Kick-off memo: six-axis CNC backgauge for the 135 t, 3200 mm press brake

Railway and municipal transport workshops buy this press by tender. The next tenders ask for tapered and notched blanks to be gauged without hand-set stops. We need a backgauge with two stop fingers, each set on its own along the bend line, in depth and in height. We plan 200 a year.

**Fit**
- The press's side frames are 2600 mm apart. Each carries a pad 50 mm thick and 566 mm long, with four M16 threads in a level row 27 mm below its top, at 45, 175, 391 and 521 mm from its rear end.
- Nothing may reach more than 600 mm behind the pads.
- Die tops lie 830 to 980 mm above the M16 row.
- The press's cabinet holds the drives: 230 V three-phase, 3.8 kW in all, and 24 V.

**Performance**
- Fingers from 250 to 1700 mm apart.
- Depth range 620 mm, with the sheet's edge supported at the deep end.
- At least 500 mm/s along the bend, 450 in depth, 200 in height.
- Depth positioned within 0.1 mm.
- Each finger takes 500 N of push and 250 N of resting sheet. A rising flange may strike it from below without harm.
- Fingers hold their height when power goes.
- Earth bonding to EN 60204-1.

**Use and supply**
- Mill scale falls on everything.
- The customers' fitters must be able to replace motors, guides and bearings from catalogues.
- Mass below 550 kg, for our crane.
- Works cost about EUR 13,000, without drives and control.

We are machine builders in plate and sheet. Our long mill takes 3000 mm, and nothing is drilled or reamed in the assembly bay.

**Design reasoning**

**What loads the gauge**

The worst push is 500 N to the rear on a finger at its highest place, about 0.88 m above the lowest rails. That tips the gauge with 440 N·m. I allow 103 kg for each moving side: arm 62, tower 26, slide with finger 15. Below, Z is the axis along the bend, X the depth and R the height.

**Carrying two independent fingers**

1. *Two beams, 680 mm apart.* Each side is a chain of arm, tower, slide and finger, and both arms run on the same two rails. One beam with two rails 150 mm apart would be cheaper. But a rail error of 0.02 mm would then move the tip by 0.02 × 0.88/0.15 = 0.12 mm, more than the whole tolerance. At 680 mm it moves 0.03 mm. The tower's middle also stays between the rails, but for the last 12 mm at the rear.

2. *A welded base, milled afterwards.* The beams are 76 × 152 mm steel tubes with 4.76 mm walls, joined by five ties and two end plates. Bars on top carry the rails. The base is 2590 mm long over its jack lugs, so it fits the mill whole. Both rail grooves and the rack's seat are cut in one clamping, after stress relief. Separate beams would have to be aligned by hand.

3. *Aluminium arms.* One extruded section, 180 mm wide, serves both arms. It has about 5200 mm² of metal, so 1134 mm weighs 16 kg; in steel it would weigh 46. At 400 arms a year a die pays, and one section carries screw, rails and switches. The rear dowels locate the arm. The front ones lie in slots along it, because aluminium and steel differ by 0.16 mm over 680 mm and 20 K.

**Reaching 250 mm apart, and 1700**

4. *Cranked fingers.* The arms come to 370 mm between centres. Each finger sits 57 mm inboard and its nib a further 25, so the nibs close to 206 mm. Straight fingers would stop at 256 and miss the target. At full width the nibs are 1926 mm apart.

5. *One rack, two pinions.* A 25 mm ball screw 2.4 m long may turn at 15.1 × 10⁷ × 22/2400² = 580 rpm, 80% of its whirling speed, but a 10 mm lead needs 3000 rpm for 500 mm/s. A module 2 rack has no such limit, and one rack serves both arms. A 750 W servo, a 10:1 gearbox and a 20-tooth pinion give π × 40 × 5 = 628 mm/s and 2.4 × 10/0.02 = 1200 N before losses. The peak of 3000 N, a limit set in the drive, could accelerate 103 kg at 29 m/s²; the rotors take part of that. The teeth point down, out of the scale, and a shim under the arm sets the mesh.

**Depth without length behind the press**

6. *The motor folded under the arm.* An in-line motor adds at least 163 mm of motor and shaft behind the bearing plate, and would end 615 mm behind the pads. A 1:1 belt puts the motor below the screw, and the cap ends at 535 mm.

7. *A 25 × 10 screw with 600 mm of stroke.* At 3000 rpm it gives 500 mm/s and 2π × 2.4/0.01 × 0.9 = 1350 N against 500 N of push. Its longest free length is 838 mm. With one end held stiffly it may turn at 4700 rpm by the same rule. The four size 20 blocks see about 500 × 0.74/(2 × 0.136) = 1.4 kN each, against a rating of 17.8 kN.

8. *A ledge on the finger.* An upper step 90 mm behind the nib brings the range to 690 mm, and the sheet rests on the ledge in front of it.

**Height, and a tower that stays below the sheet**

9. *Moving rails.* Fixed rails must end below the sheet on a low die, or a tongue of a notched blank could strike them. The slide would then overhang its upper blocks by about 250 mm at every height. So the blocks are fixed near the tower's top and the rails rise with the slide: the overhang is 54 mm at the lowest place and 254 mm only at the highest. The stroke is 200 mm.

10. *A 16 × 5 screw and a 400 W servo with brake.* They give 250 mm/s and 2π × 1.3/0.005 × 0.86 = 1400 N; sheet and slide need 250 + 147 = 400 N. The 1.5 N·m brake holds 2π × 1.5/0.005 = 1.9 kN before friction.

**A finger that yields upward only**

11. *A hinge without a drive.* The finger swings up 60° on a 10 mm shoulder screw and falls back by its weight. The push on the nib passes 7 mm below the pin, so it presses the finger down. On the upper step a 14 mm sheet pushes 7 mm above the pin and lifts with 500 × 0.007 = 3.5 N·m. The finger's own weight holds it with about 3 × 9.81 × 0.14 = 4.1 N·m, a thin margin that the sheet resting on the ledge widens. A dowel in a slot 98 mm ahead of the pin stops it swinging sideways. At the step, 250 N × 90 mm on 39 × 14 mm gives 18 MPa. The finger is 42CrMo4, so its nose can be hardened against wear.

**Stops, cables and scale**

12. Thirteen inductive switches guard the axes: six on each side and one between the arms. An arm that coasts at full speed brings about 30 J with its rotors, an estimate; a pair of dampers takes 40 J.

13. Each arm has a power and a signal socket on the rear beam. Eight cables run through each Z chain and five through each X chain. Every motor has its own power and encoder cables. Arm and tower each have an earth lead, since grease and bearings make no reliable bond.

14. Folded covers lie over the Z and X rails, the X screw and the belts. They are open where carriages must pass, so the blocks have wipers as well.

**Making 200 a year**

- Covers and chain brackets are laser cut and folded; the volume doesn't pay for press tools.
- The tower's frame, sides, base and slide are milled from aluminium plate, with the guides' shoulders cut in the same set-up as their seats.
- Dowels are pressed into one piece. The other has a reamed hole and a close slot, so nothing is drilled or reamed in the assembly bay.
- Ball nuts have 0.25 mm of room all round. The screw centres them and their flanges are tightened last.
- Only five pieces are handed: chain shelf, duct cover, chain bracket, head and finger.
- Servos, gearboxes, guides, screws, bearings, belts and chains are bought.

**Assembly and service**

1. Weld, stress relieve, mill, drill and paint the base.
2. Fit rails, rack, blocks, end stops, carriages, risers and covers.
3. Build arms and towers on benches. Lower each arm onto its dowels, raise its Z drive from below, then set the tower on.
4. Lay in chains and cables.
5. Hang the gauge on the press, level and square it with eight jack screws, shim and bolt it.

The belt motors' pulleys have no flanges and pass through the motor's pilot slot, so each motor comes out with its pulley and frees the belt. The Z drive comes down as a unit. Before an R motor comes out, its slide is run down to its lowest place, 6 mm above its buffers. If the drive is dead, the tower's front cover comes off and a block of wood props the slide from the tower's base.

**Check against the brief**

The model doesn't yet have two changes called for below: its slides, arms, beams and guides are still the ones before stiffening, and its R screws have no brakes or tear sensors of their own.

- Fit between the pads: met, with 1 mm of shim at each end.
- Behind the pads: met, 535 mm.
- Die tops: met; the nib's middle travels from 808 to 1008 mm above the M16 row.
- Finger spacing: met, 206 to 1926 mm. Depth range: met, 690 mm.
- Speeds: met by gearing, 628, 500 and 250 mm/s. The X screw's whirl is to be tested at full speed: with a soft bearing end the limit would fall to 9.7 × 10⁷ × 22/838² = 3040 rpm.
- Depth within 0.1 mm: to be tested without load, missed under full push. With both arms near the middle and the towers back, 41 × 9.81 × 600/680 = 355 N per arm passes from the front beam to the rear one. On simple supports one rises and the other sags by about 0.08 mm, which moves the tip by 0.16 × 0.88/0.68 = 0.2 mm; the bolted ends reduce this. At full height a 500 N push bends the slide by about 0.16 mm above its blocks, without the rails' help. The push also bends the arms, and shifts another 440/0.68 = 650 N per arm between the beams. It tilts the tower on its X blocks as well: a lightly preloaded size 20 block yields about 1 µm per 200 N, so 1.4 kN moves each by 7 µm and the tip by 2 × 0.007 × 740/136 = 0.08 mm. The control corrects the sag by a table of arm and tower places and finger heights, measured without push once the gauge hangs on its press. Before release the slides, arms, beams and guides must be made stiff enough to hold 0.1 mm under full push; the sections and guides that do so have to be worked out.
- Push and resting load: met for strength in guides, drives and finger. The upper R blocks, 86 mm above the lower ones, see 500 × 383/(2 × 86) = 1.1 kN each on average, against 17.8 kN.
- Rising flange: the finger gives way up to 60°; the blow itself is to be tested.
- Height held without power: met by the brakes while the belt holds, missed if it tears, for the slide can then drop. With the motor out, the buffers or a prop carry the slide. Before release each R screw must get a brake of its own, which sets when power goes or the belt tears, and a sensor for the tear, which the motor's encoder can't notice. Room for both in the tower, and for their leads in the X chain, has to be found.
- Supply: met, 4 × 750 + 2 × 400 = 3800 W at 230 V.
- Earth bonding: to be tested.
- Scale: to be tested. The rail covers are open toward the die, the R rails rise bare above the towers, and the rack has no wiper and must be greased by brush.
- Catalogue motors, guides and bearings: met, with 60 and 80 mm servos, size 20 and 25 rails, and bearings 3203, 7200 and 6002.
- Mass: open. The estimate as drawn, 430 to 460 kg, leaves 90 kg for the stiffening; what that adds has to be worked out, and the whole to be weighed.
- Cost: not costed; parts and hours must be priced against the EUR 13,000 before release. The shared rack and rails, the common arm section and folded sheet serve it.
- Weakest bought part: the Z gearbox. Peak thrust loads its shaft with 3000/cos 20° = 3190 N against a rating of 3250 N. The pinion's teeth also sit 7 mm beyond the middle of the free shaft, where such ratings usually hold, so this margin is to be confirmed with the gearbox's supplier. The motor's full 7.2 N·m would give 3600 N of thrust and load the shaft with 3830 N, so the drive is set to 6 N·m, which gives 3000 N, or to less if the supplier allows less at the teeth. A lower limit lengthens the arm's stop, and its room before the dampers must then be worked out again.

design.py (build123d, millimetres) builds the pieces and their assembly, and ends with product, the parts list, where each made piece names the folder of its shop programs. Its other words: bodies: what moves as one, the first standing still; joins: how the copies of a body hold; joints: a tree, each at 0 in the pose drawn; stops: copies that meet at the end of a range; loops: pins that close a linkage; couples: gears, screws, belts and cables; cables: drawn only; order: each copy with the way it comes from, and how far; show: about six seconds of the product at work; stands: false if it is held, hung or bolted down; mounted: what a wall, door or bench holds; part_of: the larger machine; carries: the load of its use; yearly: how many are made in a year; spec: the ratings, loads, sizes and flows of such a product; drives: what moves each axis; tools: tool points with their payload. Part 1 of 4:

FILE: design.py
"""Six-axis CNC backgauge for a 135 t, 3200 mm press brake.

x runs along the bend line (the gauge's Z), y toward the die (its X), z up (its R).
Each side is a chain of base, arm, tower, slide and finger. Places on an arm are given
as (out, y, z), where out counts from the arm's middle toward the nearer side frame.
"""
import math
from functools import cache

from build123d import *


# ---------------------------------------------------------------- axes
ARMS = ((-186, -1), (754, 1))
HANDS = {-1: "left", 1: "right"}
Z_REACH, Z_NEAREST = 1045, 370  # an arm's farthest place, and the least distance between the arms
X_RANGE = (-590, 10)
R_RANGE = (-84, 116)
FINGER_LIFT = 60
TRIP = 2  # from the end of a stroke to its limit switch
OVERRUN = {"Z": 18, "X": 14, "R": 6}  # and to its buffers: room for 10 ms of delay and a stop from full speed at peak torque

# ---------------------------------------------------------------- standard parts
PITCH = {4: 0.7, 5: 0.8, 6: 1, 8: 1.25, 10: 1.5, 12: 1.75}
CLEAR = {4: 4.5, 5: 5.5, 6: 6.6, 8: 9, 10: 11}
COUNTERBORE = {5: 10, 6: 11, 8: 15}
CAP_HEAD = {4: 7, 5: 8.5, 6: 10, 8: 13, 10: 16}  # ISO 4762; the head is as high as the thread is wide
BUTTON_HEAD = {4: (7.6, 2.2), 5: (9.5, 2.75), 6: (10.5, 3.3)}  # ISO 7380
KEY_SIZE = {4: 3, 5: 4, 6: 5, 8: 6, 10: 8}
BUTTON_KEY_SIZE = {4: 2.5, 5: 3, 6: 4}
FLANGE_HEADS = {5: (8, 5, 11.8), 6: (10, 6, 14.2), 8: (13, 8.1, 18)}  # DIN 6923 nuts and the DIN 6921 bolt: flats, height, flange
GUIDES = {  # profile rails and their blocks
    25: dict(w=23, h=22, waist=16.6, hole=7, head=11, sink=9, top=40, gap=5.5, wide=48, long=84, steel=58, holes=(35, 35), thread=6, deep=8),
    20: dict(w=20, h=17.5, waist=14.6, hole=6, head=9.5, sink=8.5, top=30, gap=4.6, wide=44, long=77.5, steel=50.5, holes=(36, 32), thread=5, deep=6),
}
RAIL_PITCH, SEAL_T = 60, 3
SHOULDER = 2.5  # of the faces that rails and blocks are pushed against
NIPPLE_D, NIPPLE_L, SIDE_PORT_Z = 6, 6, 12  # funnel grease nipples, DIN 3405
SERVOS = {  # by watts: flange, pilot, bolt circle and shaft are those of all makes
    750: dict(frame=80, long=123, flange=8, pilot=70, circle=90, screw=6, shaft=19, out=40, key=6),
    400: dict(frame=60, long=150, flange=6, pilot=50, circle=70, screw=5, shaft=14, out=30, key=5),
}
PLUG_SIDE, PLUG_OUT, PLUG_SPAN = 12, 20, (10, 34)  # a motor's two plugs: off its middle, off its side, from its tail
BALL_NUTS = {  # DIN 69051
    25: dict(lead=10, body=40, long=85, flange=62, thick=12, flat=48, circle=51, screw=6),
    16: dict(lead=5, body=28, long=50, flange=48, thick=10, flat=40, circle=38, screw=5),
}
NUT_ANGLES = (0, 45, 135, 180, 225, 315)
BEARINGS = {3203: (17, 40, 17.5), 7200: (10, 30, 9), 6002: (15, 32, 9)}
KEYWAY = {22: (6, 2.8), 19: (6, 2.8), 14: (5, 2.3), 12: (4, 1.8), 8: (2, 1)}  # DIN 6885, by shaft: width, depth in the hub
BELT_PITCH, BELT_W, PULLEY_TEETH, PULLEY_HUB, PULLEY_L = 5, 15, 30, 8, 28  # HTD 5M
BELT_PLANE = 18  # from the end of a pulley's hub
BUFFER_D, BUFFER_H, BUFFER_STUD = 20, 15, 10  # rubber, on R
DAMPER_D, DAMPER_H, DAMPER_STROKE = 22, 19, 10  # on Z and X: a pair takes 40 J, and an axis that coasts at full speed brings 30
SWITCH_L, R_SWITCH_L, SWITCH_GAP = 45, 60, 2  # inductive, M12 x 1; the gap is set on the thread
ARM_SWITCH = dict(wide=25, long=38, holes=18, back=26)  # inductive, in a square block
SOCKET = dict(flange=(113, 43, 4), body=93.5, high=29, holes=(103, 32), cutout=(82, 35), back=10)  # heavy-duty connector, size 16 B
STRIP_WALL, STRIP_LAP = 0.8, 3  # edge protection where cables pass through sheet
NUT_PLAY = 0.5  # a ball nut's seat is this much wider than its body, so that the ball screw can centre it
NIP = 0.3  # the ball screws' bearings stand this much above their seats, so that the caps clamp them
PRESS, SLIP = 0.02, 0.02  # a dowel's hole is reamed this much under in the piece that keeps it, and over in the one that comes off
DOWEL_GRIP, DOWEL_TRAVEL = 12, 1  # depth of a blind dowel; the second dowel of a pair finds a slot
THIN, THICK, STOUT, HEAVY = 1.52, 1.9, 3.04, 4.76  # sheet gauges

# ---------------------------------------------------------------- base
BEAM_YS = (0, 680)  # rear faces of the two beams
BEAM_W, BEAM_H, BEAM_WALL, BEAM_CORNER, BEAM_END = 76.2, 152.4, 4.76, 9.5, 1230
PAD_W, PAD_H = 50.8, 31.75
LEDGE = 3.175  # the front pad overhangs the back of the rack
Z_SEAT, Z_RAIL_Y, Z_RAIL_L = 181, 30, 2440
END_T, END_LAP = 19.05, 5
END_STOP_W, END_STOP_Z = 68, 153
END_STOP_SCREWS = [(13, 169), (37, 169)]
MOUNT_Z, MOUNT_SLOT = 70, (22, 16)  # width and travel
MOUNT_SLOTS = [(y, MOUNT_Z) for y in (140, 270, 486, 616)]  # M16, into pads of 50 on the press's side frames, shimmed 1 at each end
LUG_YS, LUG_Z, LUG_OUT, LUG_W = (205, 551), 112, 46, 50  # their jack screws stand on those pads and level the gauge
PUSH_LUG_YS = (80, 676)  # theirs bear on both ends of the pads, and set and keep the rails parallel to the die
LIFTING_HOLES = [(120, 124), (636, 124)]  # for shackles
TIE_XS = [k * 545 for k in range(-2, 3)]
TIE_W, TIE_H, TIE_WALL, TIE_CORNER, TIE_Z = 69.85, 38.1, 3.175, 6, 33
TIE_PAD = (88, 12.7, 58)
TIE_L = BEAM_YS[1] - BEAM_W - 2 * TIE_PAD[1]
FLAG, FLAG_Z = (150, 12.7, 20), 98  # it keeps the beam's wall over three ranges away from the Z switches
COVER_END, COVER_W, COVER_TOP = 1250, 72, 246
SKIRTS = {"rear": (0, 87, 20, 178), "front": (-LEDGE, 60, 15, 194)}  # inner face, depth, clipped corner, height of the screws
COVER_STRIP = (6.35, 19.05)  # it stands on the ledge and holds the front skirt
COVER_SCREW_Y = 46
RACK_MODULE, RACK_TEETH, RACK_SIZE, RACK_HOLE_Z, RACK_SINK = 2, 390, 24, 173, 7
RACK_L = RACK_TEETH * math.pi * RACK_MODULE
RACK_SCREW_XS, RACK_PIN_XS, RACK_PIN = [k * 120 for k in range(-10, 11)], (-780, 780), (6, 40)
SKIRT_SCREW_XS = [k * 200 for k in range(-6, 7)]
TRAY_END, TRAY_W, TRAY_Z, TRAY_LIP, TRAY_BACK = 1208, 150, 3, 58, 48
TRAY_FLOOR = TRAY_Z + THICK
BRIDGE_X, BRIDGE_W, BRIDGE_ZS = -25, 152, (10, 64, 125)
BRIDGE_UPPER = [(s * 67, z) for s in (-1, 1) for z in (80, 116)]
BRIDGE_LOWER = [(s * 67, 21) for s in (-1, 1)]
BEAM_WINDOW, BEAM_WINDOW_Z = (80, 38), 37  # the cables leave the rear beam under the bridge
SOCKET_XS, SOCKET_Z = {"Signal socket": (520, 800), "Power socket": (660, 940)}, 100  # of each arm, on the inner face of the rear beam
SOCKETS = [(x, SOCKET_Z) for xs in SOCKET_XS.values() for x in xs]
EARTH_SCREW, EARTH_HOLE = (325, 112), (1160, 125)

# ---------------------------------------------------------------- Z carriages and drive
Z_BLOCK_X = 98
CARRIAGE_Z, CARRIAGE_T = Z_SEAT + GUIDES[25]["top"], 16  # over the blocks
CARRIAGE_HALF = BEAM_END - DAMPER_H - OVERRUN["Z"] - Z_REACH
CARRIAGE_YS = (4, 68, 128)  # rear edge, front of the part under the cover, front edge
RISER_W, RISER_Y = 50.8, 102.6
RISER_Z = CARRIAGE_Z + CARRIAGE_T
RISER_SCREWS = [(sx * 66, sy * 14) for sx in (-1, 1) for sy in (-1, 1)]
RISER_DOWELS = [(-66, 0), (66, 0)]
FRONT_SLOT = 10.1  # the rear riser's dowels square the arm; the front one's lie in slots along it, so that the guides don't bind
ARM_SWITCH_X, ARM_SWITCH_Y = -40, CARRIAGE_YS[2] - SWITCH_GAP  # under the right arm's rear carriage; it senses a flag on the left one's
ARM_SWITCH_SCREWS = [(ARM_SWITCH_X + s * ARM_SWITCH["holes"] / 2, ARM_SWITCH_Y - ARM_SWITCH["back"]) for s in (-1, 1)]
ARM_FLAG_XS, ARM_FLAG_ZS = (10, 55, Z_NEAREST - TRIP + ARM_SWITCH_X), (198, 214, 236)  # its ear and its blade
ARM_FLAG_SCREWS = [(x, CARRIAGE_Z + (CARRIAGE_T - SHOULDER) / 2) for x in (20, 45)]
Z_BUFFER_Y, Z_BUFFER_Z = 24, CARRIAGE_Z + CARRIAGE_T / 2
PINION_TEETH, PINION_W, PINION_HUB, GEAR_RATIO = 20, 20, (35, 15), 10
PINION_R = PINION_TEETH * RACK_MODULE / 2
BACKLASH = 0.12
PINION_Z = Z_SEAT - RACK_SIZE + RACK_MODULE - PINION_R
GEARBOX = dict(body=90, long=60, adapter=40, pilot=68, spigot=8, circle=80, shaft=22, collar=10, out=46, lock=-80)
Z_PLATE_Y, Z_PLATE_T, Z_PLATE_LOW = 630, 20, 84
Z_FOOT_L, Z_FOOT_T = 42, 19  # the foot that it hangs by reaches back over the gearbox
Z_PLATE_SCREWS = [(s * 58, y) for s in (-1, 1) for y in (-33, -12)]  # from the gearbox's face
Z_PLATE_DOWELS = [(s * 30, -22) for s in (-1, 1)]
SHIM_T = 0.61
Z_SWITCH_X = 55  # the outer switch meets the flag first and homes the arm, the inner one is its limit
Z_PLATE_HALF = Z_SWITCH_X + 15
FLAG_X = Z_REACH + TRIP - Z_SWITCH_X + FLAG[0] / 2
Z_MOTOR_Y = Z_PLATE_Y - GEARBOX["long"] - GEARBOX["adapter"]

# ---------------------------------------------------------------- arm
ARM_YS, ARM_Z, ARM_HALF = (-326, 808), 270, 90
TROUGH_HALF, TROUGH_Z = 38, 286
CHAMBER = (44, 84, 284, 312)
X_SEAT, DECK_Z, RIDGE, RIDGE_Z = 326, 324, (44, 72), 328
LIP_X, LIP_Z = 82, 348
X_RAIL_X, X_RAIL_Y, X_RAIL_L = 58, 318, 870
ARM_END_SCREWS = [(s * x, z) for s in (-1, 1) for x, z in ((48, 277), (58, 318))]
ARM_END_DOWELS = [(-24, 278), (24, 278)]
ARM_TOP, ARM_COVER_HALF, ARM_BEVEL = 396, 96, 18
CREASE, CREASE_DEPTH = (25, 33), 2.5
CAP_Y, SEAM_Y, CAP_WAIST, CAP_FOOT, CAP_FOOT_HALF = -440, -341.5, 283, 183, 50
CAP_SCREW_Y, COVER_REAR_Y, COVER_SCREW_X, CAP_SIDE_Z = -350, -333, 57, 300
X_PLATE_T, X_PLATE_WEB = 31, 12
X_PLATE_Y = ARM_YS[0] - X_PLATE_T
X_SCREW_Z, X_CENTRES, X_THREAD_L = 328, 100, 990
X_MOTOR_Y, X_MOTOR_Z = X_PLATE_Y + X_PLATE_WEB, X_SCREW_Z - X_CENTRES
X_PULLEY_Y = X_PLATE_Y - 1
BELT_SLACK = 1.5  # each way, in the motors' slots
X_CAP = dict(outer=66, inner=34, thick=6, circle=54, screw=5)
TAIL_Y, TAIL_T = ARM_YS[0] + X_THREAD_L - 3, 20
TAIL_SCREWS = [(-24, 0), (24, 0)]
TAIL_SEAT, TAIL_PLAY = TROUGH_Z - 2, 0.1  # a pocket that is milled together with the rail seats; within its play the screw centres the block
SADDLE_Y, SADDLE_L, SADDLE_HALF, SADDLE_T = 608, 216, 122, 15.5
SADDLE_Z = X_SEAT + GUIDES[20]["top"]
X_BLOCK_Y = 68
HOUSING_Y, HOUSING_L, HOUSING_HALF, HOUSING_Z = 514, 50, 34, 296
HOUSING_SCREWS = [(s * 27, y) for s in (-1, 1) for y in (25, 42)]
STOP_T, STOP_FOOT, STOP_COVER_X, STOP_BUFFER_X = 38, 346, 42, 25
STOP_BAR_SCREWS = [(sx * 62, sy * 8) for sx in (-1, 1) for sy in (-1, 1)]
STOP_REACH = SADDLE_L / 2 + OVERRUN["X"] + DAMPER_H + STOP_T / 2
STOP_YS = (SADDLE_Y + X_RANGE[0] - STOP_REACH, SADDLE_Y + X_RANGE[1] + STOP_REACH)
X_BUFFER_Z = SADDLE_Z + SADDLE_T / 2
X_SWITCH_YS = (HOUSING_Y + X_RANGE[0] - TRIP, HOUSING_Y + HOUSING_L + X_RANGE[1] + TRIP)  # they sense the nut housing
SENSOR_BOX, SENSOR_Y, PORT_PITCH, PORT_OUT, PORT_Z = (32, 156, 24), 224, 16, 36, 256
SENSOR_SCREWS = [(0, -72), (0, 72)]
ARM_EARTH_Y, DUCT_EARTH = -24.5, (330, 318)  # earth screws under the arm and in its duct

# ---------------------------------------------------------------- duct and chains
SHELF_Z, SHELF_OUT, SHELF_LIP, SHELF_YS = 298, 211, 20, (-250, 440)  # top of its floor
SHELF_SCREW_YS, SHELF_SCREW_Z = (-230, -10, 210, 420), 277
DUCT_OUT, DUCT_FRONT = 141, 700
DUCT_SCREW_X, DUCT_SCREW_YS = 86, (-160, 160, 480, 680)
STANDOFFS = [(118, -298), (118, -260)]
DUCT_WINDOWS, WINDOW_XS = ((-220, -126), (122, 298)), (100, 138)
DUCT_NOTCH, DUCT_NOTCH_Z = (345, 415), 326
CHAINS = {
    "Z": dict(pitch=62.5, wide=108, high=54, radius=87, links=22, cheek=4, plate=8, screws=(46, 25)),
    "X": dict(pitch=46, wide=54, high=32, radius=78, links=23, cheek=3, plate=7, screws=(34, 12)),
}
Z_CHAIN_Y, Z_CHAIN_FIXED, Z_CHAIN_MOVING = -63, 95, 82  # its middle; its end pins from the middle of base and arm
Z_CHAIN_LOW = TRAY_FLOOR + CHAINS["Z"]["high"] / 2 + 1
Z_CHAIN_HIGH = Z_CHAIN_LOW + 2 * CHAINS["Z"]["radius"]
Z_CHAIN_TOP = Z_CHAIN_HIGH + CHAINS["Z"]["high"] / 2 + 1
HANGER_X = Z_CHAIN_MOVING - CHAINS["Z"]["screws"][0]
HANGER_W, HANGER_YS = 50, (-165, -124, -20)
HANGER_SCREWS = [(-9, -152), (9, -152)]
X_CHAIN_X, X_CHAIN_FIXED, X_CHAIN_MOVING = 175, 300, 545
X_CHAIN_LOW = SHELF_Z + CHAINS["X"]["high"] / 2 + 1
BRACKET_YS, BRACKET_Z, BRACKET_OUT, BRACKET_DROP, BRACKET_NOTCH = (550, 655), 556, 205, 43, 145
BRACKET_SCREWS = [(612, 526), (642, 526)]
X_CHAIN_HIGH = BRACKET_Z - CHAINS["X"]["high"] / 2 - 1
GUARD_W, GUARD_YS = 64, (272, 420)
POWER_D, ENCODER_D, SENSOR_D, LEAD_D = 8, 6, 7, 4  # cables
Z_LANES, Z_LANE_PITCH = (POWER_D, ENCODER_D, SENSOR_D, POWER_D, ENCODER_D, POWER_D, ENCODER_D, LEAD_D), 11  # from the rear: Z pair, sensor box, R pair, X pair, earth
X_LANES = ((POWER_D, 8), (ENCODER_D, -1.5), (LEAD_D, -9), (LEAD_D, -15), (LEAD_D, 16.5))  # R pair, R switches and earth, each with its place outward
CLAMP_T, CLAMP_BACK = 8, 8  # a chain end's strain relief, and how far it lies behind the end's cheeks

# ---------------------------------------------------------------- tower
CHEEK_W, CHEEK_X = 22.225, 111
CHEEK_Z = SADDLE_Z + SADDLE_T
TOWER_BASE_Z, TOWER_BASE_T = 404, 18.5
TOWER_Z = TOWER_BASE_Z + TOWER_BASE_T
CHEEK_SCREW_YS, CHEEK_DOWEL_Y = (-90, 0, 90), 45
FRAME_Y, FRAME_T, FRAME_HALF, FRAME_TOP, SLOT_HALF = 575, 18.5, 80.5, 821, 31
FRAME_FOOT_XS, FRAME_DOWEL_X = (-56, -40, 40, 56), 70
FRAME_DOWEL_GRIP = 8  # the dowels' holes end below the threads of the lower R switch
SIDE_T, SIDE_FRONT, SIDE_KNEE, SIDE_LOW = 12.7, 714, 600, 725
SIDE_X = FRAME_HALF + SIDE_T / 2
SIDE_SCREW_ZS, SIDE_FOOT_YS = (500, 600, 735, 782), (630, 695)
TOWER_EARTH = (672, 490)
R_RAIL_X, R_RAIL_L, R_BLOCK_ZS = 54, 390, (696, 782)
DRIVE_Z, DRIVE_T, DRIVE_WEB = 462, 30, 10
DRIVE_SCREWS, DRIVE_DOWELS = [(s * 51, z) for s in (-1, 1) for z in (-7.5, 7.5)], [(-65, 0), (65, 0)]  # from the middle of its edge
R_SCREW_Y, R_CENTRES, R_THREAD_L = 595, 85, 288
R_MOTOR_Y, R_PULLEY_Z = R_SCREW_Y - R_CENTRES, DRIVE_Z - 1
R_CAP = dict(outer=50, inner=25, thick=5, circle=40, screw=4)
HOOD_Y, HOOD_HALF, HOOD_BEVEL = 470, 87, 30
HOOD_FOOT, HOOD_KNEE, HOOD_NECK, HOOD_TOP = 430, 655, 774, 790
HOOD_SCREW_Y, HOOD_TAB_Z, HOOD_NOTCH = 563, 783, (550, 512, 555)
VENT, VENT_Z, VENT_PITCH, VENTS = (62, 5), 460, 14, 6
FRONT_LAP, FRONT_FOOT, FRONT_SCREW_ZS = 18, 426, (460, 690)

# ---------------------------------------------------------------- slide, head and finger
SLIDE_Y = FRAME_Y + FRAME_T + GUIDES[20]["top"]
SLIDE_T, SLIDE_HALF, SLIDE_TOP, RIB_HALF, RIB_H = 19, 78, 920, 30, 18
RIB_HOLE_Z = 872
SLIDE_Z = TOWER_Z + BUFFER_H + OVERRUN["R"] - R_RANGE[0]
R_SWITCH_X, R_SWITCH_ZS = 71, (SLIDE_Z + R_RANGE[0] - TRIP, SLIDE_Z + R_RANGE[1] + TRIP)  # the slide covers the lower one and uncovers the upper one
R_NUT_Z, R_BRACKET, R_BRACKET_Y = 612, (56, 40), 576
R_BRACKET_SCREWS = [(s * 21, z) for s in (-1, 1) for z in (20, 33)]
SLOT_TOP = R_NUT_Z + R_BRACKET[1] + R_RANGE[1] + OVERRUN["R"] + BUFFER_H
R_TOP_BUFFERS = [(s * 17, FRAME_Y + 10.5) for s in (-1, 1)]
HEAD_IN, HEAD_OUT, HEAD_YS, HEAD_T, GROOVE = 90, 108, (604, 754), 18.5, 3
HEAD_SCREWS = [(s * x, y) for s in (-1, 1) for x, y in ((18, 615), (69, 633))]
HEAD_DOWELS = [(-24, 633), (24, 633)]
HEAD_GRIP = 7
FINGER_X, FINGER_W, FINGER_T, TONGUE_W = -57, 50, 28, 24
HOLDER_Z, HOLDER_T, HOLDER_YS = SLIDE_TOP + HEAD_T - GROOVE, 20, (616, 754)
HOLDER_SCREW_YS, HOLDER_PLAY = (680, 715), 3  # they are tightened from below, with the finger down on a dial gauge
PIN_Y, PIN_Z, PIN_D, PIN_L = 645, HOLDER_Z + HOLDER_T + FINGER_T / 2, 10, 40  # ISO 7379
EAR_REACH, SHOULDER_Y = 13, 24  # from the pin
TONGUE_PLAY = 0.06
GUIDE_Y, GUIDE_PLAY, GUIDE_TRAVEL = 98, 0.04, 6  # from the pin: a dowel in the holder keeps the lying finger from swinging sideways
FINGER_SEAT, FINGER_RELIEF = 80, 0.5  # from the pin: the finger lies on the front of its holder
FINGER_HOLE_YS = (70, 130)  # M8
FINGER_STEP, FINGER_TIP, NOSE_T = 235, 325, 14  # from the pin
NOSE = dict(taper=160, neck=265, out=5, crank=66, face=302, nib=(12, 38))
ADJUSTER, ADJUSTER_Z, ADJUSTER_SCREW_Z, SETTING_Z = (44, 7.94, 36), 921, 927.5, 946

SCREWS = {  # name: standard, thread, length
    "Z rail screw": ("ISO4762", 6, 25), "Rack screw": ("ISO4762", 6, 30), "End stop screw": ("ISO4762", 10, 35),
    "Rail cover screw": ("ISO7380", 6, 12), "Skirt screw": ("ISO7380", 5, 8), "Bridge screw": ("ISO7380", 5, 8), "Tray screw": ("ISO7380", 5, 8),
    "Socket screw": ("ISO7380", 4, 8), "Earth screw": ("ISO4762", 6, 16), "Arm earth screw": ("ISO4762", 6, 16), "Tower earth screw": ("ISO4762", 6, 16),
    "Z block screw": ("ISO4762", 6, 16), "Riser screw": ("ISO4762", 8, 65), "Arm switch screw": ("ISO4762", 4, 35), "Arm flag screw": ("ISO4762", 5, 12),
    "Z plate screw": ("ISO4762", 8, 35), "Gearbox screw": ("ISO4762", 6, 25), "Z motor screw": ("ISO4762", 6, 20),
    "X rail screw": ("ISO4762", 5, 20), "X plate screw": ("ISO4762", 6, 45), "X cap screw": ("ISO4762", 5, 16),
    "X motor screw": ("ISO4762", 6, 30), "X nut screw": ("ISO4762", 6, 25), "Tail block screw": ("ISO4762", 6, 30),
    "Stop bar screw": ("ISO4762", 8, 35), "X block screw": ("ISO4762", 5, 12), "Housing screw": ("ISO4762", 6, 20),
    "Arm end screw": ("ISO7380", 6, 12), "Arm cover screw": ("ISO7380", 4, 10), "Arm cap screw": ("ISO7380", 4, 10),
    "Shelf screw": ("ISO7380", 5, 12), "Duct screw": ("ISO7380", 4, 10), "Standoff screw": ("ISO7380", 5, 8),
    "Sensor box screw": ("ISO4762", 4, 35), "Hanger screw": ("ISO4762", 6, 12), "Chain screw": ("ISO7380", 5, 8), "Chain head screw": ("ISO7380", 5, 12), "Hanger foot screw": ("ISO7380", 5, 12),
    "Tower screw": ("ISO4762", 8, 55), "Tower foot screw": ("ISO4762", 6, 25), "Tower side screw": ("ISO4762", 6, 25),
    "Drive plate screw": ("ISO4762", 6, 30), "R cap screw": ("ISO7380", 4, 12), "R motor screw": ("ISO4762", 5, 25),
    "R nut screw": ("ISO4762", 5, 20), "R block screw": ("ISO4762", 5, 16), "R rail screw": ("ISO4762", 5, 20),
    "Nut bracket screw": ("ISO4762", 6, 30), "Tower cover screw": ("ISO7380", 4, 10), "Chain bracket screw": ("ISO7380", 5, 16),
    "Head screw": ("ISO4762", 8, 25), "Adjuster screw": ("ISO4762", 5, 16),
}
HOLDER_SCREW = (8, 30)
DOWELS = {"Riser dowel": (10, 55), "Z plate dowel": (10, 24), "Tower dowel": (10, 60), "Guide dowel": (10, 20),
          "X plate dowel": (8, 20), "Frame dowel": (8, 16), "Drive plate dowel": (8, 20), "Head dowel": (8, 24)}
LOCKNUTS = {"X": (15, 24, 8.6), "R": (10, 18, 7.6)}
PULLEY_BORES = {"X screw pulley": 12, "X motor pulley": 19, "R screw pulley": 8, "R motor pulley": 14}

UP, DOWN, FRONT, REAR, RIGHT, LEFT = (0, 0, 1), (0, 0, -1), (0, 1, 0), (0, -1, 0), (1, 0, 0), (-1, 0, 0)
ABOVE, BELOW = (Align.CENTER, Align.CENTER, Align.MIN), (Align.CENTER, Align.CENTER, Align.MAX)


# ================================================================ patterns
def at_z(pattern, z):
    return [(x, y, z) for x, y in pattern]


def at_y(pattern, y):
    return [(x, y, z) for x, z in pattern]


def at_x(pattern, x):
    return [(x, y, z) for y, z in pattern]


def around(pattern, *centres):
    return [(u + cu, v + cv) for cu, cv in centres for u, v in pattern]


def bolt_circle(d, angles=(45, 135, 225, 315)):
    return [(d / 2 * math.cos(math.radians(a)), d / 2 * math.sin(math.radians(a))) for a in angles]


def corners(du, dv):
    return [(su * du / 2, sv * dv / 2) for su in (-1, 1) for sv in (-1, 1)]


def rail_holes(length):
    count = int((length - 14) // RAIL_PITCH) + 1
    return [(k - (count - 1) / 2) * RAIL_PITCH for k in range(count)]


def symmetric(half):
    """A whole outline from its right half."""
    return [*half, *[(-p[0], *p[1:]) for p in half[::-1]]]


def spot(point, way=UP, across=None):
    """A place whose z points along way and whose x along across."""
    return Plane(point, across or (FRONT if abs(way[0]) > 0.9 else RIGHT), way).location


# ================================================================ features, used inside BuildPart
def slab(xs, ys, zs, mode=Mode.ADD):
    with Locations((min(xs), min(ys), min(zs))):
        Box(abs(xs[1] - xs[0]), abs(ys[1] - ys[0]), abs(zs[1] - zs[0]), align=Align.MIN, mode=mode)


def outline(points):
    """A sketch through (u, v) points; a third number rounds that corner."""
    with BuildSketch(mode=Mode.PRIVATE) as shape:
        with BuildLine():
            Polyline(*[p[:2] for p in points], close=True)
        make_face()
        for u, v, *radius in points:
            if radius:
                fillet(shape.vertices().sort_by_distance((u, v, 0))[0], radius[0])
    return shape.sketch


def prism(axis, span, sketch, mode=Mode.ADD):
    """A sketch or outline, extruded over span along "x" (drawn in y, z), "y" (in x, z) or "z" (in x, y)."""
    sketch = outline(sketch) if isinstance(sketch, list) else sketch
    plane, way = {"x": (Plane.YZ.offset(span[0]), RIGHT), "y": (Plane.XZ.offset(-span[0]), FRONT), "z": (Plane.XY.offset(span[0]), UP)}[axis]
    extrude(plane * sketch, amount=span[1] - span[0], dir=way, mode=mode)


def bent(line, t):
    """The section of a sheet along a line of sharp corners, with the metal on its left and bends of one thickness inside."""
    ways = [(Vector(*b) - Vector(*a)).normalized() for a, b in zip(line, line[1:])]
    near, far = [], []
    for point, before, after in zip(line, ways[:1] + ways, ways + ways[-1:]):
        mean, turn = (before + after).normalized(), before.cross(after).Z
        other = Vector(*point) + Vector(-mean.Y, mean.X) * (t / mean.dot(after))
        radii = [] if abs(turn) < 1e-6 else [2 * t, t] if turn > 0 else [t, 2 * t]
        near.append((*point, *radii[:1]))
        far.append((other.X, other.Y, *radii[1:]))
    return outline(near + far[::-1])


def rod(points, way, d, length, mode=Mode.ADD):
    """Cylinders that stand on the points."""
    with Locations(*[spot(p, way) for p in points]):
        Cylinder(d / 2, length, align=ABOVE, mode=mode)


def drilled(points, way, d, depth, tip=False):
    """Holes whose mouths look along way; tip adds the drill's point."""
    with Locations(*[spot(p, way) for p in points]):
        Cylinder(d / 2, depth, align=BELOW, mode=Mode.SUBTRACT)
        if tip:
            with Locations((0, 0, -depth)):
                Cone(0, d / 2, 0.3 * d, align=BELOW, mode=Mode.SUBTRACT)


def core(size):
    return math.ceil(10 * (size - PITCH[size]) - 0.01) / 10


def tapped(points, way, size, depth):
    """Blind threads, drilled three pitches deeper."""
    drilled(points, way, size, depth)
    drilled(points, way, core(size), depth + 3 * PITCH[size], tip=True)


def dowelled(points, way, size, grip=DOWEL_GRIP):
    """Blind reamed holes that grip their dowels."""
    drilled(points, way, size - PRESS, grip)
    drilled(points, way, size - 0.2, grip + 0.5, tip=True)


def slotted(points, way, width, depth, across=RIGHT, travel=DOWEL_TRAVEL):
    for point in points:
        extrude(Plane(point, across, way) * slots([(0, 0)], width, travel, 0), amount=depth, dir=-Vector(way), mode=Mode.SUBTRACT)


def located(points, way, size, depth, blind=False):
    """What slips over a pair of dowels: a reamed hole, and a close slot that points at it."""
    drilled(points[:1], way, size + SLIP, depth)
    if blind:
        drilled(points[:1], way, size - 0.2, depth + 0.5, tip=True)
    slotted(points[1:], way, size + SLIP, depth)


def counterbored(points, way, size, depth, through):
    drilled(points, way, CLEAR[size], through)
    drilled(points, way, COUNTERBORE[size], depth)


def seat(point, way, d, depth):
    """A bored seat with its lead-in."""
    drilled([point], way, d, depth)
    with Locations(spot(point, way)):
        Cone(d / 2, d / 2 + 0.5, 0.5, align=BELOW, mode=Mode.SUBTRACT)


def slots(pattern, width, travel, angle):
    with BuildSketch(mode=Mode.PRIVATE) as shape:
        with Locations(*pattern):
            SlotCenterToCenter(travel, width, rotation=angle)
    return shape.sketch


def window(us, vs, radius):
    return [(us[0], vs[0], radius), (us[1], vs[0], radius), (us[1], vs[1], radius), (us[0], vs[1], radius)]


def handed(hand):
    """Turns the right-hand piece that is being built into the left-hand one."""
    if hand < 0:
        mirror(about=Plane.YZ, mode=Mode.REPLACE)


# ================================================================ base
def beam_section(w, h, wall, radius):
    with BuildSketch(mode=Mode.PRIVATE) as shape:
        RectangleRounded(w, h, radius)
        RectangleRounded(w - 2 * wall, h - 2 * wall, radius - wall, mode=Mode.SUBTRACT)
    return shape.sketch


SOCKET_SCREWS = around(corners(*SOCKET["holes"]), *SOCKETS)


@cache
def make_front_beam():
    with BuildPart() as beam:
        prism("x", (-BEAM_END, BEAM_END), Pos(BEAM_W / 2, BEAM_H / 2) * beam_section(BEAM_W, BEAM_H, BEAM_WALL, BEAM_CORNER))
    return beam.part


@cache
def make_rear_beam():
    with BuildPart() as beam:
        add(make_front_beam())
        drilled(at_y(around(BRIDGE_UPPER, (BRIDGE_X, 0)), 0), REAR, 5, BEAM_WALL)
        prism("y", (0, BEAM_WALL), window((-BEAM_WINDOW[0] / 2, BEAM_WINDOW[0] / 2), [BEAM_WINDOW_Z + s * BEAM_WINDOW[1] / 2 for s in (-1, 1)], 5), Mode.SUBTRACT)
        drilled(at_y([EARTH_HOLE], BEAM_W), FRONT, 12, BEAM_WALL)  # M12 x 1.5, for the earth lead's gland
        drilled(at_y(SOCKET_SCREWS, BEAM_W), FRONT, 4, BEAM_WALL)
        w, h = SOCKET["cutout"]
        for x, z in SOCKETS:
            prism("y", (BEAM_W - BEAM_WALL, BEAM_W), window((x - w / 2, x + w / 2), (z - h / 2, z + h / 2), 5), Mode.SUBTRACT)
    return beam.part


PAD_SEAT = Z_SEAT - BEAM_H
RAIL_GROOVE = (Z_RAIL_Y - GUIDES[25]["w"] / 2 - 2, Z_RAIL_Y + GUIDES[25]["w"] / 2)  # the rail lies against its front wall
RACK_REBATE = ((-LEDGE, 0), (0, PAD_SEAT))  # open below, where the pinion passes; the pinion pushes the rack against the ledge


def rail_pad(rear):
    slab((-BEAM_END, BEAM_END), (rear, PAD_W), (0, PAD_H))
    slab((-BEAM_END, BEAM_END), RAIL_GROOVE, (PAD_SEAT, PAD_H), Mode.SUBTRACT)
    tapped([(x, Z_RAIL_Y, PAD_SEAT) for x in rail_holes(Z_RAIL_L)], UP, 6, 15)
    for side in (-1, 1):
        tapped([(side * BEAM_END, y, z - BEAM_H) for y, z in END_STOP_SCREWS], (side, 0, 0), 10, 18)


@cache
def make_rail_pad():
    with BuildPart() as pad:
        rail_pad(0)
        tapped([(x, 0, SKIRTS["rear"][3] - BEAM_H) for x in SKIRT_SCREW_XS], REAR, 5, 8)
    return pad.part


@cache
def make_front_rail_pad():
    """It seats the front rail and, under a ledge, the rack."""
    with BuildPart() as pad:
        rail_pad(-LEDGE)
        slab((-BEAM_END, BEAM_END), *RACK_REBATE, Mode.SUBTRACT)
        tapped([(x, 0, RACK_HOLE_Z - BEAM_H) for x in RACK_SCREW_XS], REAR, 6, 16)
        drilled([(x, 0, RACK_HOLE_Z - BEAM_H) for x in RACK_PIN_XS], REAR, RACK_PIN[0], RACK_PIN[1] - RACK_SIZE + 1, tip=True)
    return pad.part


@cache
def make_cover_strip():
    t, high = COVER_STRIP
    with BuildPart() as strip:
        slab((-BEAM_END, BEAM_END), (0, t), (0, high))
        drilled([(x, 0, SKIRTS["front"][3] - BEAM_H - PAD_H) for x in SKIRT_SCREW_XS], REAR, 5, t)
    return strip.part


@cache
def make_end_plate():
    with BuildPart() as plate:
        prism("x", (-END_T / 2, END_T / 2), window((-END_LAP, BEAM_YS[1] + BEAM_W + END_LAP), (0, BEAM_H), 5))
        prism("x", (-END_T, END_T), slots(MOUNT_SLOTS, *MOUNT_SLOT, 90), Mode.SUBTRACT)
        drilled([(END_T / 2, y + BEAM_W / 2, BEAM_H / 2) for y in BEAM_YS], RIGHT, 20, END_T)  # vents
        drilled(at_x(LIFTING_HOLES, END_T / 2), RIGHT, 20, END_T)
        drilled(at_x([EARTH_SCREW], END_T / 2), RIGHT, 6, END_T)
    return plate.part


@cache
def make_jack_lug():
    with BuildPart() as lug:
        prism("z", (0, END_T), [(0, -LUG_W / 2), (LUG_OUT, -LUG_W / 2, 12), (LUG_OUT, LUG_W / 2, 12), (0, LUG_W / 2)])
        drilled([(LUG_OUT - 20, 0, END_T)], UP, 12, END_T)
    return lug.part


@cache
def make_tie():
    with BuildPart() as tie:
        prism("y", (0, TIE_L), beam_section(TIE_W, TIE_H, TIE_WALL, TIE_CORNER))
        drilled([(0, TIE_L / 2, -TIE_H / 2)], DOWN, 6.6, TIE_WALL)  # vent
    return tie.part


@cache
def make_tie_pad():
    w, t, h = TIE_PAD
    with BuildPart() as pad:
        prism("y", (0, t), window((-w / 2, w / 2), (-h / 2, h / 2), 2))
    return pad.part


@cache
def make_z_flag():
    w, t, h = FLAG
    with BuildPart() as flag:
        prism("y", (-t, 0), window((-w / 2, w / 2), (-h / 2, h / 2), 2))
    return flag.part


@cache
def make_end_stop():
    high = COVER_TOP - THICK - END_STOP_Z
    with BuildPart() as stop:
        prism("x", (-END_T / 2, END_T / 2), window((0, END_STOP_W), (0, high), 3))
        drilled(at_x(around(END_STOP_SCREWS, (0, -END_STOP_Z)), END_T / 2), RIGHT, CLEAR[10], END_T)
        drilled([(END_T / 2, Z_BUFFER_Y, Z_BUFFER_Z - END_STOP_Z)], RIGHT, 6, END_T)
        tapped([(0, COVER_SCREW_Y, high)], UP, 6, 12)
    return stop.part


CHAIN_FEET = [(hand * (Z_CHAIN_FIXED - CHAINS["Z"]["screws"][0]), Z_CHAIN_Y + s * CHAINS["Z"]["screws"][1]) for hand in (-1, 1) for s in (-1, 1)]


@cache
def make_chain_tray():
    with BuildPart() as tray:
        prism("x", (-TRAY_END, TRAY_END), bent([(-TRAY_W, TRAY_LIP - TRAY_Z), (-TRAY_W, 0), (0, 0), (0, TRAY_BACK - TRAY_Z)], THICK))
        drilled(at_z(CHAIN_FEET, 0), DOWN, CLEAR[5], THICK)
        drilled(at_y(around(BRIDGE_LOWER, (BRIDGE_X, -TRAY_Z)), -TRAY_W), REAR, 6.4, THICK)  # clinch nuts
        wide, high = (size / 2 + STRIP_LAP + 1.5 for size in BEAM_WINDOW)
        prism("y", (-THICK, 0), window((-wide, wide), (BEAM_WINDOW_Z - high - TRAY_Z, TRAY_LIP), 4), Mode.SUBTRACT)
    return tray.part


@cache
def make_bridge():
    low, deck, top = BRIDGE_ZS
    with BuildPart() as bridge:
        prism("x", (-BRIDGE_W / 2, BRIDGE_W / 2), bent([(-TRAY_W, low), (-TRAY_W, deck - THIN), (0, deck - THIN), (0, top)], THIN))
        drilled(at_y(BRIDGE_UPPER, 0), FRONT, 6, THIN)
        drilled(at_y(BRIDGE_LOWER, -TRAY_W), FRONT, 6, THIN)
    return bridge.part


def rail_cover(which):
    """An angle, open toward the die, so that the carriages reach under it."""
    back, depth, clip, screw_z = SKIRTS[which]
    with BuildPart() as cover:
        prism("x", (-COVER_END, COVER_END), bent([(back, -depth), (back, -THICK), (COVER_W - THICK, -THICK)], THICK))
        for s in (-1, 1):
            prism("y", (back - THICK, back), [(s * COVER_END, clip - depth), (s * COVER_END, -depth), (s * (COVER_END - clip), -depth)], Mode.SUBTRACT)
        drilled([(s * (BEAM_END + END_T / 2), COVER_SCREW_Y, 0) for s in (-1, 1)], UP, 7, THICK)
        drilled([(x, back, screw_z - COVER_TOP) for x in SKIRT_SCREW_XS], FRONT, 6, THICK)
    return cover.part


@cache
def make_rear_rail_cover():
    return rail_cover("rear")


@cache
def make_front_rail_cover():
    return rail_cover("front")


# ================================================================ Z carriage and drive
Z_BLOCK_SCREWS = around(corners(*GUIDES[25]["holes"]), (-Z_BLOCK_X, Z_RAIL_Y), (Z_BLOCK_X, Z_RAIL_Y))
Z_BLOCK_GRIP = 10


@cache
def make_carriage_plate():
    """Its origin lies in the blocks' seat; they are pushed against its shoulder, which is square to the dowels."""
    rear, neck, front = CARRIAGE_YS
    thick = CARRIAGE_T + SHOULDER
    with BuildPart() as plate:
        prism("z", (-SHOULDER, CARRIAGE_T), symmetric([(CARRIAGE_HALF, rear, 3), (CARRIAGE_HALF, neck, 3), (ARM_HALF, neck, 8), (ARM_HALF, front, 3)]))
        slab((-CARRIAGE_HALF, CARRIAGE_HALF), (rear, Z_RAIL_Y + GUIDES[25]["wide"] / 2), (-SHOULDER, 0), Mode.SUBTRACT)
        counterbored(at_z(Z_BLOCK_SCREWS, CARRIAGE_T), UP, 6, CARRIAGE_T - Z_BLOCK_GRIP, CARRIAGE_T)
        drilled(at_z(around(RISER_SCREWS, (0, RISER_Y)), CARRIAGE_T), UP, CLEAR[8], thick)
        located(at_z(around(RISER_DOWELS, (0, RISER_Y)), CARRIAGE_T), UP, 10, thick)
        tapped(at_z(ARM_SWITCH_SCREWS, -SHOULDER), DOWN, 4, 12)
        tapped(at_y(around(ARM_FLAG_SCREWS, (0, -CARRIAGE_Z)), front), FRONT, 5, 10)
        for s in (-1, 1):
            tapped([(s * CARRIAGE_HALF, Z_BUFFER_Y, CARRIAGE_T / 2)], (s, 0, 0), 6, 12)
    return plate.part


@cache
def make_riser():
    high = ARM_Z - RISER_Z
    with BuildPart() as riser:
        Box(2 * ARM_HALF, RISER_W, high, align=ABOVE)
        drilled(at_z(RISER_SCREWS, high), UP, CLEAR[8], high)
        drilled(at_z(RISER_DOWELS, high), UP, 10 - PRESS, high)
    return riser.part


@cache
def make_arm_flag():
    """Its blade reaches under the other arm, and trips the switch there when the two come too near."""
    (start, ear, tip), (low, blade, top) = ARM_FLAG_XS, ARM_FLAG_ZS
    with BuildPart() as flag:
        prism("y", (0, HEAVY), [(start, low, 3), (tip, low, 2), (tip, blade, 2), (ear, blade, 8), (ear, top, 3), (start, top, 3)])
        drilled(at_y(ARM_FLAG_SCREWS, 0), REAR, CLEAR[5], HEAVY)
    return flag.part


@cache
def make_z_motor_plate():
    """An angle under the arm; its origin lies on the pinion's axis, in the face that the gearbox seats on."""
    top, low = ARM_Z - SHIM_T - PINION_Z, Z_PLATE_LOW - PINION_Z
    with BuildPart() as plate:
        prism("y", (-Z_FOOT_L, Z_PLATE_T), symmetric([(Z_PLATE_HALF, low, 8), (Z_PLATE_HALF, top, 2)]))
        slab((-Z_PLATE_HALF, Z_PLATE_HALF), (-Z_FOOT_L, 0), (low, top - Z_FOOT_T), Mode.SUBTRACT)
        drilled([(0, 0, 0)], REAR, 2 * (PINION_R + RACK_MODULE) + 2, Z_PLATE_T)
        seat((0, 0, 0), REAR, GEARBOX["pilot"], GEARBOX["spigot"] + 1)
        counterbored(at_y(bolt_circle(GEARBOX["circle"]), Z_PLATE_T), FRONT, 6, 6.5, Z_PLATE_T)
        drilled([(s * Z_SWITCH_X, 0, FLAG_Z - PINION_Z) for s in (-1, 1)], REAR, 12, Z_PLATE_T)  # M12 x 1
        drilled(at_z(Z_PLATE_SCREWS, top), UP, CLEAR[8], Z_FOOT_T)
        dowelled(at_z(Z_PLATE_DOWELS, top), UP, 10)
    return plate.part


@cache
def make_mesh_shim():
    with BuildPart() as shim:
        prism("z", (0, SHIM_T), window((2 - Z_PLATE_HALF, Z_PLATE_HALF - 2), (-Z_FOOT_L, Z_PLATE_T), 2))
        drilled(at_z(Z_PLATE_SCREWS, 0), DOWN, CLEAR[8], SHIM_T)
        drilled(at_z(Z_PLATE_DOWELS, 0), DOWN, CLEAR[10], SHIM_T)
    return shim.part


# ================================================================ arm
X_RAIL_SCREWS = [(s * X_RAIL_X, X_RAIL_Y + y) for s in (-1, 1) for y in rail_holes(X_RAIL_L)]
STOP_SCREWS = around(STOP_BAR_SCREWS, *[(0, y) for y in STOP_YS])
RISER_PLACES = [(0, y + RISER_Y) for y in BEAM_YS]
FLOOR_T, CHAMBER_FLOOR_T = TROUGH_Z - ARM_Z, CHAMBER[2] - ARM_Z
TAIL_POCKET = ((-HOUSING_HALF - TAIL_PLAY, HOUSING_HALF + TAIL_PLAY), (TAIL_Y - 10, TAIL_Y + TAIL_T + 10))
ARM_PROFILE = symmetric([(ARM_HALF, ARM_Z), (ARM_HALF, LIP_Z), (LIP_X, LIP_Z), (LIP_X, DECK_Z), (RIDGE[1], DECK_Z), (RIDGE[1], RIDGE_Z),
                         (RIDGE[0], RIDGE_Z), (RIDGE[0], DECK_Z), (TROUGH_HALF, DECK_Z), (TROUGH_HALF, TROUGH_Z)])
ARM_CHAMBERS = [[(s * x, z) for x, z, _ in window(CHAMBER[:2], CHAMBER[2:], 0)] for s in (-1, 1)]


@cache
def make_arm_body():
    """An extruded trough between two chambers, the same for both arms; its origin is the arm's."""
    with BuildPart() as arm:
        prism("y", ARM_YS, ARM_PROFILE)
        for chamber in ARM_CHAMBERS:
            prism("y", ARM_YS, chamber, Mode.SUBTRACT)
        for s in (-1, 1):
            slab((s * (X_RAIL_X - GUIDES[20]["w"] / 2), s * RIDGE[1]), ARM_YS, (X_SEAT, RIDGE_Z), Mode.SUBTRACT)  # seat and shoulder of a rail
            tapped([(s * ARM_HALF, y, SHELF_SCREW_Z) for y in SHELF_SCREW_YS], (s, 0, 0), 5, 12)
            tapped(at_x([DUCT_EARTH], s * ARM_HALF), (s, 0, 0), 6, 16)
        drilled(at_z(X_RAIL_SCREWS, X_SEAT), UP, 5, X_SEAT - CHAMBER[3])
        drilled(at_z(STOP_SCREWS, X_SEAT), UP, 8, X_SEAT - CHAMBER[3])
        tapped([(s * DUCT_SCREW_X, y, LIP_Z) for s in (-1, 1) for y in DUCT_SCREW_YS], UP, 4, 10)
        prism("z", (TAIL_SEAT, TROUGH_Z), window(*TAIL_POCKET, 8), Mode.SUBTRACT)
        drilled(at_z(around(TAIL_SCREWS, (0, TAIL_Y + TAIL_T / 2)), TROUGH_Z), UP, CLEAR[6], FLOOR_T)
        drilled([(0, y, TROUGH_Z) for y in X_SWITCH_YS], UP, 12, FLOOR_T)  # M12 x 1
        drilled(at_z(around(SENSOR_SCREWS, (0, SENSOR_Y)), ARM_Z), DOWN, 4, FLOOR_T)
        drilled([(0, ARM_EARTH_Y, ARM_Z)], DOWN, 6, FLOOR_T)
        drilled(at_z(around(RISER_SCREWS, *RISER_PLACES) + around(Z_PLATE_SCREWS, (0, Z_PLATE_Y)), ARM_Z), DOWN, 8, CHAMBER_FLOOR_T)
        located(at_z(around(RISER_DOWELS, RISER_PLACES[0]), ARM_Z), DOWN, 10, CHAMBER_FLOOR_T)
        slotted(at_z(around(RISER_DOWELS, RISER_PLACES[1]), ARM_Z), DOWN, FRONT_SLOT, CHAMBER_FLOOR_T, FRONT)
        located(at_z(around(Z_PLATE_DOWELS, (0, Z_PLATE_Y)), ARM_Z), DOWN, 10, FLOOR_T)
        tapped(at_z(around(HANGER_SCREWS, (-HANGER_X, 0), (HANGER_X, 0)), ARM_Z), DOWN, 6, 9.5)
        for y, way, depth in zip(ARM_YS, (REAR, FRONT), (16, 10.5)):
            tapped(at_y(ARM_END_SCREWS, y), way, 6, depth)
        dowelled(at_y(ARM_END_DOWELS, ARM_YS[0]), REAR, 8)
    return arm.part


def arm_section(inset=0.0):
    """The right half of the outline of the cap, or of what lies inset within it, from the lower right corner."""
    slope = (ARM_COVER_HALF - CAP_FOOT_HALF) / (CAP_WAIST - CAP_FOOT)
    lean = math.atan(slope)
    eighth = math.tan(math.radians(22.5))
    return [(CAP_FOOT_HALF - inset * math.tan(math.pi / 4 - lean / 2), CAP_FOOT + inset), (ARM_COVER_HALF - inset, CAP_WAIST + inset * math.tan(lean / 2)),
            (ARM_COVER_HALF - inset, ARM_TOP - ARM_BEVEL - inset * eighth), (ARM_COVER_HALF - ARM_BEVEL - inset * eighth, ARM_TOP - inset)]


UNDER_COVER = ARM_TOP - THIN
X_PLATE_SLOT = DOWELS["X plate dowel"][1] - DOWEL_GRIP + 1
CREASE_RELIEF = [(CREASE[1] + 4, UNDER_COVER), (CREASE[0], UNDER_COVER - CREASE_DEPTH - 1, 12)]


@cache
def make_x_motor_plate():
    """Its origin lies on the arm's end face, on the screw's axis."""
    def lowered(points):
        return [(p[0], p[1] - X_SCREW_Z, *p[2:]) for p in points]

    foot, waist, shoulder, top = arm_section(THIN)
    rear, motor = -X_PLATE_T, SERVOS[750]
    with BuildPart() as plate:
        prism("y", (rear, 0), lowered(symmetric([(foot[0] - 1, foot[1] + 0.5, 4), (*waist, 4), (*shoulder, 4), (*top, 4), *CREASE_RELIEF])))
        slab((-ARM_COVER_HALF, ARM_COVER_HALF), (rear + X_PLATE_WEB, 0), (CAP_FOOT - X_SCREW_Z, ARM_Z - X_SCREW_Z + 1), Mode.SUBTRACT)  # room for the motor
        prism("y", (rear, 0), slots([(0, -X_CENTRES)], motor["pilot"] + 0.2, 2 * BELT_SLACK, 90), Mode.SUBTRACT)
        prism("y", (rear, rear + X_PLATE_WEB), slots(around(bolt_circle(motor["circle"]), (0, -X_CENTRES)), 7, 2 * BELT_SLACK, 90), Mode.SUBTRACT)
        drilled([(0, 0, 0)], FRONT, X_CAP["inner"], X_PLATE_T)
        seat((0, 0, 0), FRONT, BEARINGS[3203][1], BEARINGS[3203][2] - NIP)
        tapped(at_y(bolt_circle(X_CAP["circle"]), 0), FRONT, X_CAP["screw"], 12)
        drilled(at_y(lowered(ARM_END_SCREWS), 0), FRONT, CLEAR[6], X_PLATE_T)
        located(at_y(lowered(ARM_END_DOWELS), 0), FRONT, 8, X_PLATE_SLOT, blind=True)
        tapped([(s * COVER_SCREW_X, y - ARM_YS[0], UNDER_COVER - X_SCREW_Z) for s in (-1, 1) for y in (CAP_SCREW_Y, COVER_REAR_Y)], UP, 4, 10)
        for s in (-1, 1):
            tapped([(s * waist[0], CAP_SCREW_Y - ARM_YS[0], CAP_SIDE_Z - X_SCREW_Z)], (s, 0, 0), 4, 10)
    return plate.part

def bearing_cap(outer, inner, thick, circle, screw):
    with BuildPart() as cap:
        Cylinder(outer / 2, thick, align=ABOVE)
        Hole(inner / 2)
        chamfer(cap.edges().filter_by(GeomType.CIRCLE).group_by(Axis.Z)[-1], 0.5)
        with PolarLocations(circle / 2, 4, start_angle=45):
            Hole(CLEAR[screw] / 2)
    return cap.part


@cache
def make_x_bearing_cap():
    return bearing_cap(**X_CAP)


@cache
def make_tail_block():
    """Its origin lies on the screw's axis; the bearing floats in it."""
    foot = TAIL_SEAT - X_SCREW_Z
    with BuildPart() as block:
        prism("y", (0, TAIL_T), symmetric([(HOUSING_HALF, foot, 0.5), (HOUSING_HALF, 24, 10)]))
        seat((0, TAIL_T, 0), FRONT, BEARINGS[6002][1], TAIL_T)
        tapped(at_z(around(TAIL_SCREWS, (0, TAIL_T / 2)), foot), DOWN, 6, 18)
    return block.part


@cache
def make_stop_bar():
    """It bridges the screw, carries two dampers on its front face and holds up the cover."""
    def lowered(points):
        return [(p[0], p[1] - X_SEAT, *p[2:]) for p in points]

    foot_in, post = X_RAIL_X - GUIDES[20]["w"] / 2 + 4, STOP_COVER_X + 8
    with BuildPart() as bar:
        prism("y", (-STOP_T / 2, STOP_T / 2), lowered(symmetric([(18, STOP_FOOT, 8), (18, RIDGE_Z + 3), (foot_in - 5, RIDGE_Z + 3, 5), (foot_in, X_SEAT), (RIDGE[1], X_SEAT),
              (RIDGE[1], STOP_FOOT, 2), (post, STOP_FOOT, 5), (post, UNDER_COVER, 2), *CREASE_RELIEF])))
        drilled(at_z(STOP_BAR_SCREWS, STOP_FOOT - X_SEAT), UP, CLEAR[8], STOP_FOOT - X_SEAT)
        tapped([(s * STOP_BUFFER_X, STOP_T / 2, X_BUFFER_Z - X_SEAT) for s in (-1, 1)], FRONT, 6, 12)
        tapped([(s * STOP_COVER_X, 0, UNDER_COVER - X_SEAT) for s in (-1, 1)], UP, 4, 10)
    return bar.part


@cache
def make_arm_end_plate():
    shoulder, top = arm_section(THIN + 0.5)[2:]
    with BuildPart() as plate:
        prism("y", (0, STOUT), [(x, z - ARM_Z, 3) for x, z in symmetric([(ARM_HALF, ARM_Z), (ARM_HALF, shoulder[1]), (top[0], top[1] - CREASE_DEPTH)])])
        drilled(at_y(around(ARM_END_SCREWS, (0, -ARM_Z)), 0), REAR, CLEAR[6], STOUT)
    return plate.part


ARM_COVER_SCREWS = [(s * x, y) for s in (-1, 1) for x, y in ((COVER_SCREW_X, COVER_REAR_Y), (STOP_COVER_X, STOP_YS[1]))]


@cache
def make_arm_cover():
    """Bevelled along both edges, with a shallow channel down the middle; its top lies at z = 0."""
    line = symmetric([(ARM_COVER_HALF, -ARM_BEVEL), (ARM_COVER_HALF - ARM_BEVEL, 0), (CREASE[1], 0), (CREASE[0], -CREASE_DEPTH)])
    with BuildPart() as cover:
        prism("y", (SEAM_Y + 0.5, ARM_YS[1] + STOUT), bent(line, THIN))
        drilled(at_z(ARM_COVER_SCREWS, 0), UP, 5, THIN)
    return cover.part


@cache
def make_arm_cap():
    """An eight-sided pan over the belt, with a wall folded up from each edge; its rear face lies at y = 0."""
    face, inside = ([Vector(x, 0, z) for x, z in symmetric(arm_section(inset))] for inset in (2 * THIN, THIN))
    relief, seam, deep = 0.4, 0.15, SEAM_Y - CAP_Y  # at each end of a bend and of a wall
    with BuildPart() as cap:
        prism("y", (0, THIN), [(p.X, p.Z) for p in face])
        for k in range(len(face)):
            edge, corner = face[k] - face[k - 1], inside[k - 1] - face[k - 1]
            way = edge.normalized()
            wall = Plane(face[k - 1], (way.Z, 0, -way.X), way)
            extrude(wall.offset(relief) * bent([(-1, 0), (2 * THIN, 0), (2 * THIN, 4 * THIN)], THIN), amount=edge.length - 2 * relief, dir=way)
            extrude(wall.offset(corner.dot(way) + seam) * outline([(THIN, 3 * THIN), (2 * THIN, 3 * THIN), (2 * THIN, deep), (THIN, deep)]),
                    amount=(inside[k] - inside[k - 1]).length - 2 * seam, dir=way)
        drilled([(s * COVER_SCREW_X, CAP_SCREW_Y - CAP_Y, ARM_TOP) for s in (-1, 1)], UP, 5, THIN)
        for s in (-1, 1):
            drilled([(s * ARM_COVER_HALF, CAP_SCREW_Y - CAP_Y, CAP_SIDE_Z)], (s, 0, 0), 5, THIN)
    return cap.part


def chain_screws(kind, u, v, way=1):
    """The two screws of an end link whose pin lies at v; it reaches along way."""
    back, side = CHAINS[kind]["screws"]
    return [(u + s * side, v + way * back) for s in (-1, 1)]


X_CHAIN_FEET = chain_screws("X", X_CHAIN_X, X_CHAIN_FIXED)
X_CHAIN_HEADS = chain_screws("X", X_CHAIN_X, X_CHAIN_MOVING)
HANGER_FEET = [(0, Z_CHAIN_Y + s * CHAINS["Z"]["screws"][1]) for s in (-1, 1)]


@cache
def make_chain_shelf(hand):
    """Floor of the duct and tray of the X chain; the floor's top lies at z = 0."""
    with BuildPart() as shelf:
        prism("y", (ARM_YS[0] + 6, SHELF_YS[1]), bent([(SHELF_OUT, SHELF_LIP), (SHELF_OUT, -THICK), (ARM_HALF + THICK, -THICK), (ARM_HALF + THICK, ARM_Z - SHELF_Z)][::-1], THICK))
        slab((DUCT_OUT, SHELF_OUT), (ARM_YS[0], SHELF_YS[0]), (-THICK, SHELF_LIP), Mode.SUBTRACT)
        for span in DUCT_WINDOWS:
            prism("z", (-THICK, 0), window(WINDOW_XS, span, 8), Mode.SUBTRACT)
        drilled(at_z(STANDOFFS + X_CHAIN_FEET, 0), UP, CLEAR[5], THICK)
        drilled([(ARM_HALF, y, SHELF_SCREW_Z - SHELF_Z) for y in SHELF_SCREW_YS], LEFT, 6, THICK)
        handed(hand)
    return shelf.part


@cache
def make_duct_cover(hand):
    """Its underside lies at z = 0."""
    drop, rear = SHELF_Z - LIP_Z + 1, ARM_YS[0] + 4
    with BuildPart() as duct:
        prism("y", (rear + THIN, DUCT_FRONT), bent([(LIP_X, 0), (DUCT_OUT - THIN, 0), (DUCT_OUT - THIN, drop)], THIN))
        prism("x", (ARM_HALF + 1, DUCT_OUT - 2 * THIN), bent([(rear, drop - 3), (rear, 0), (rear + 10, 0)], THIN))  # rear flap
        prism("x", (DUCT_OUT - THIN, DUCT_OUT), window(DUCT_NOTCH, (2 * drop, DUCT_NOTCH_Z - LIP_Z), 5), Mode.SUBTRACT)  # the R cables leave here
        drilled(at_z(STANDOFFS, THIN), UP, 6, THIN)
        drilled([(DUCT_SCREW_X, y, THIN) for y in DUCT_SCREW_YS], UP, CLEAR[4], THIN)
        handed(hand)
    return duct.part
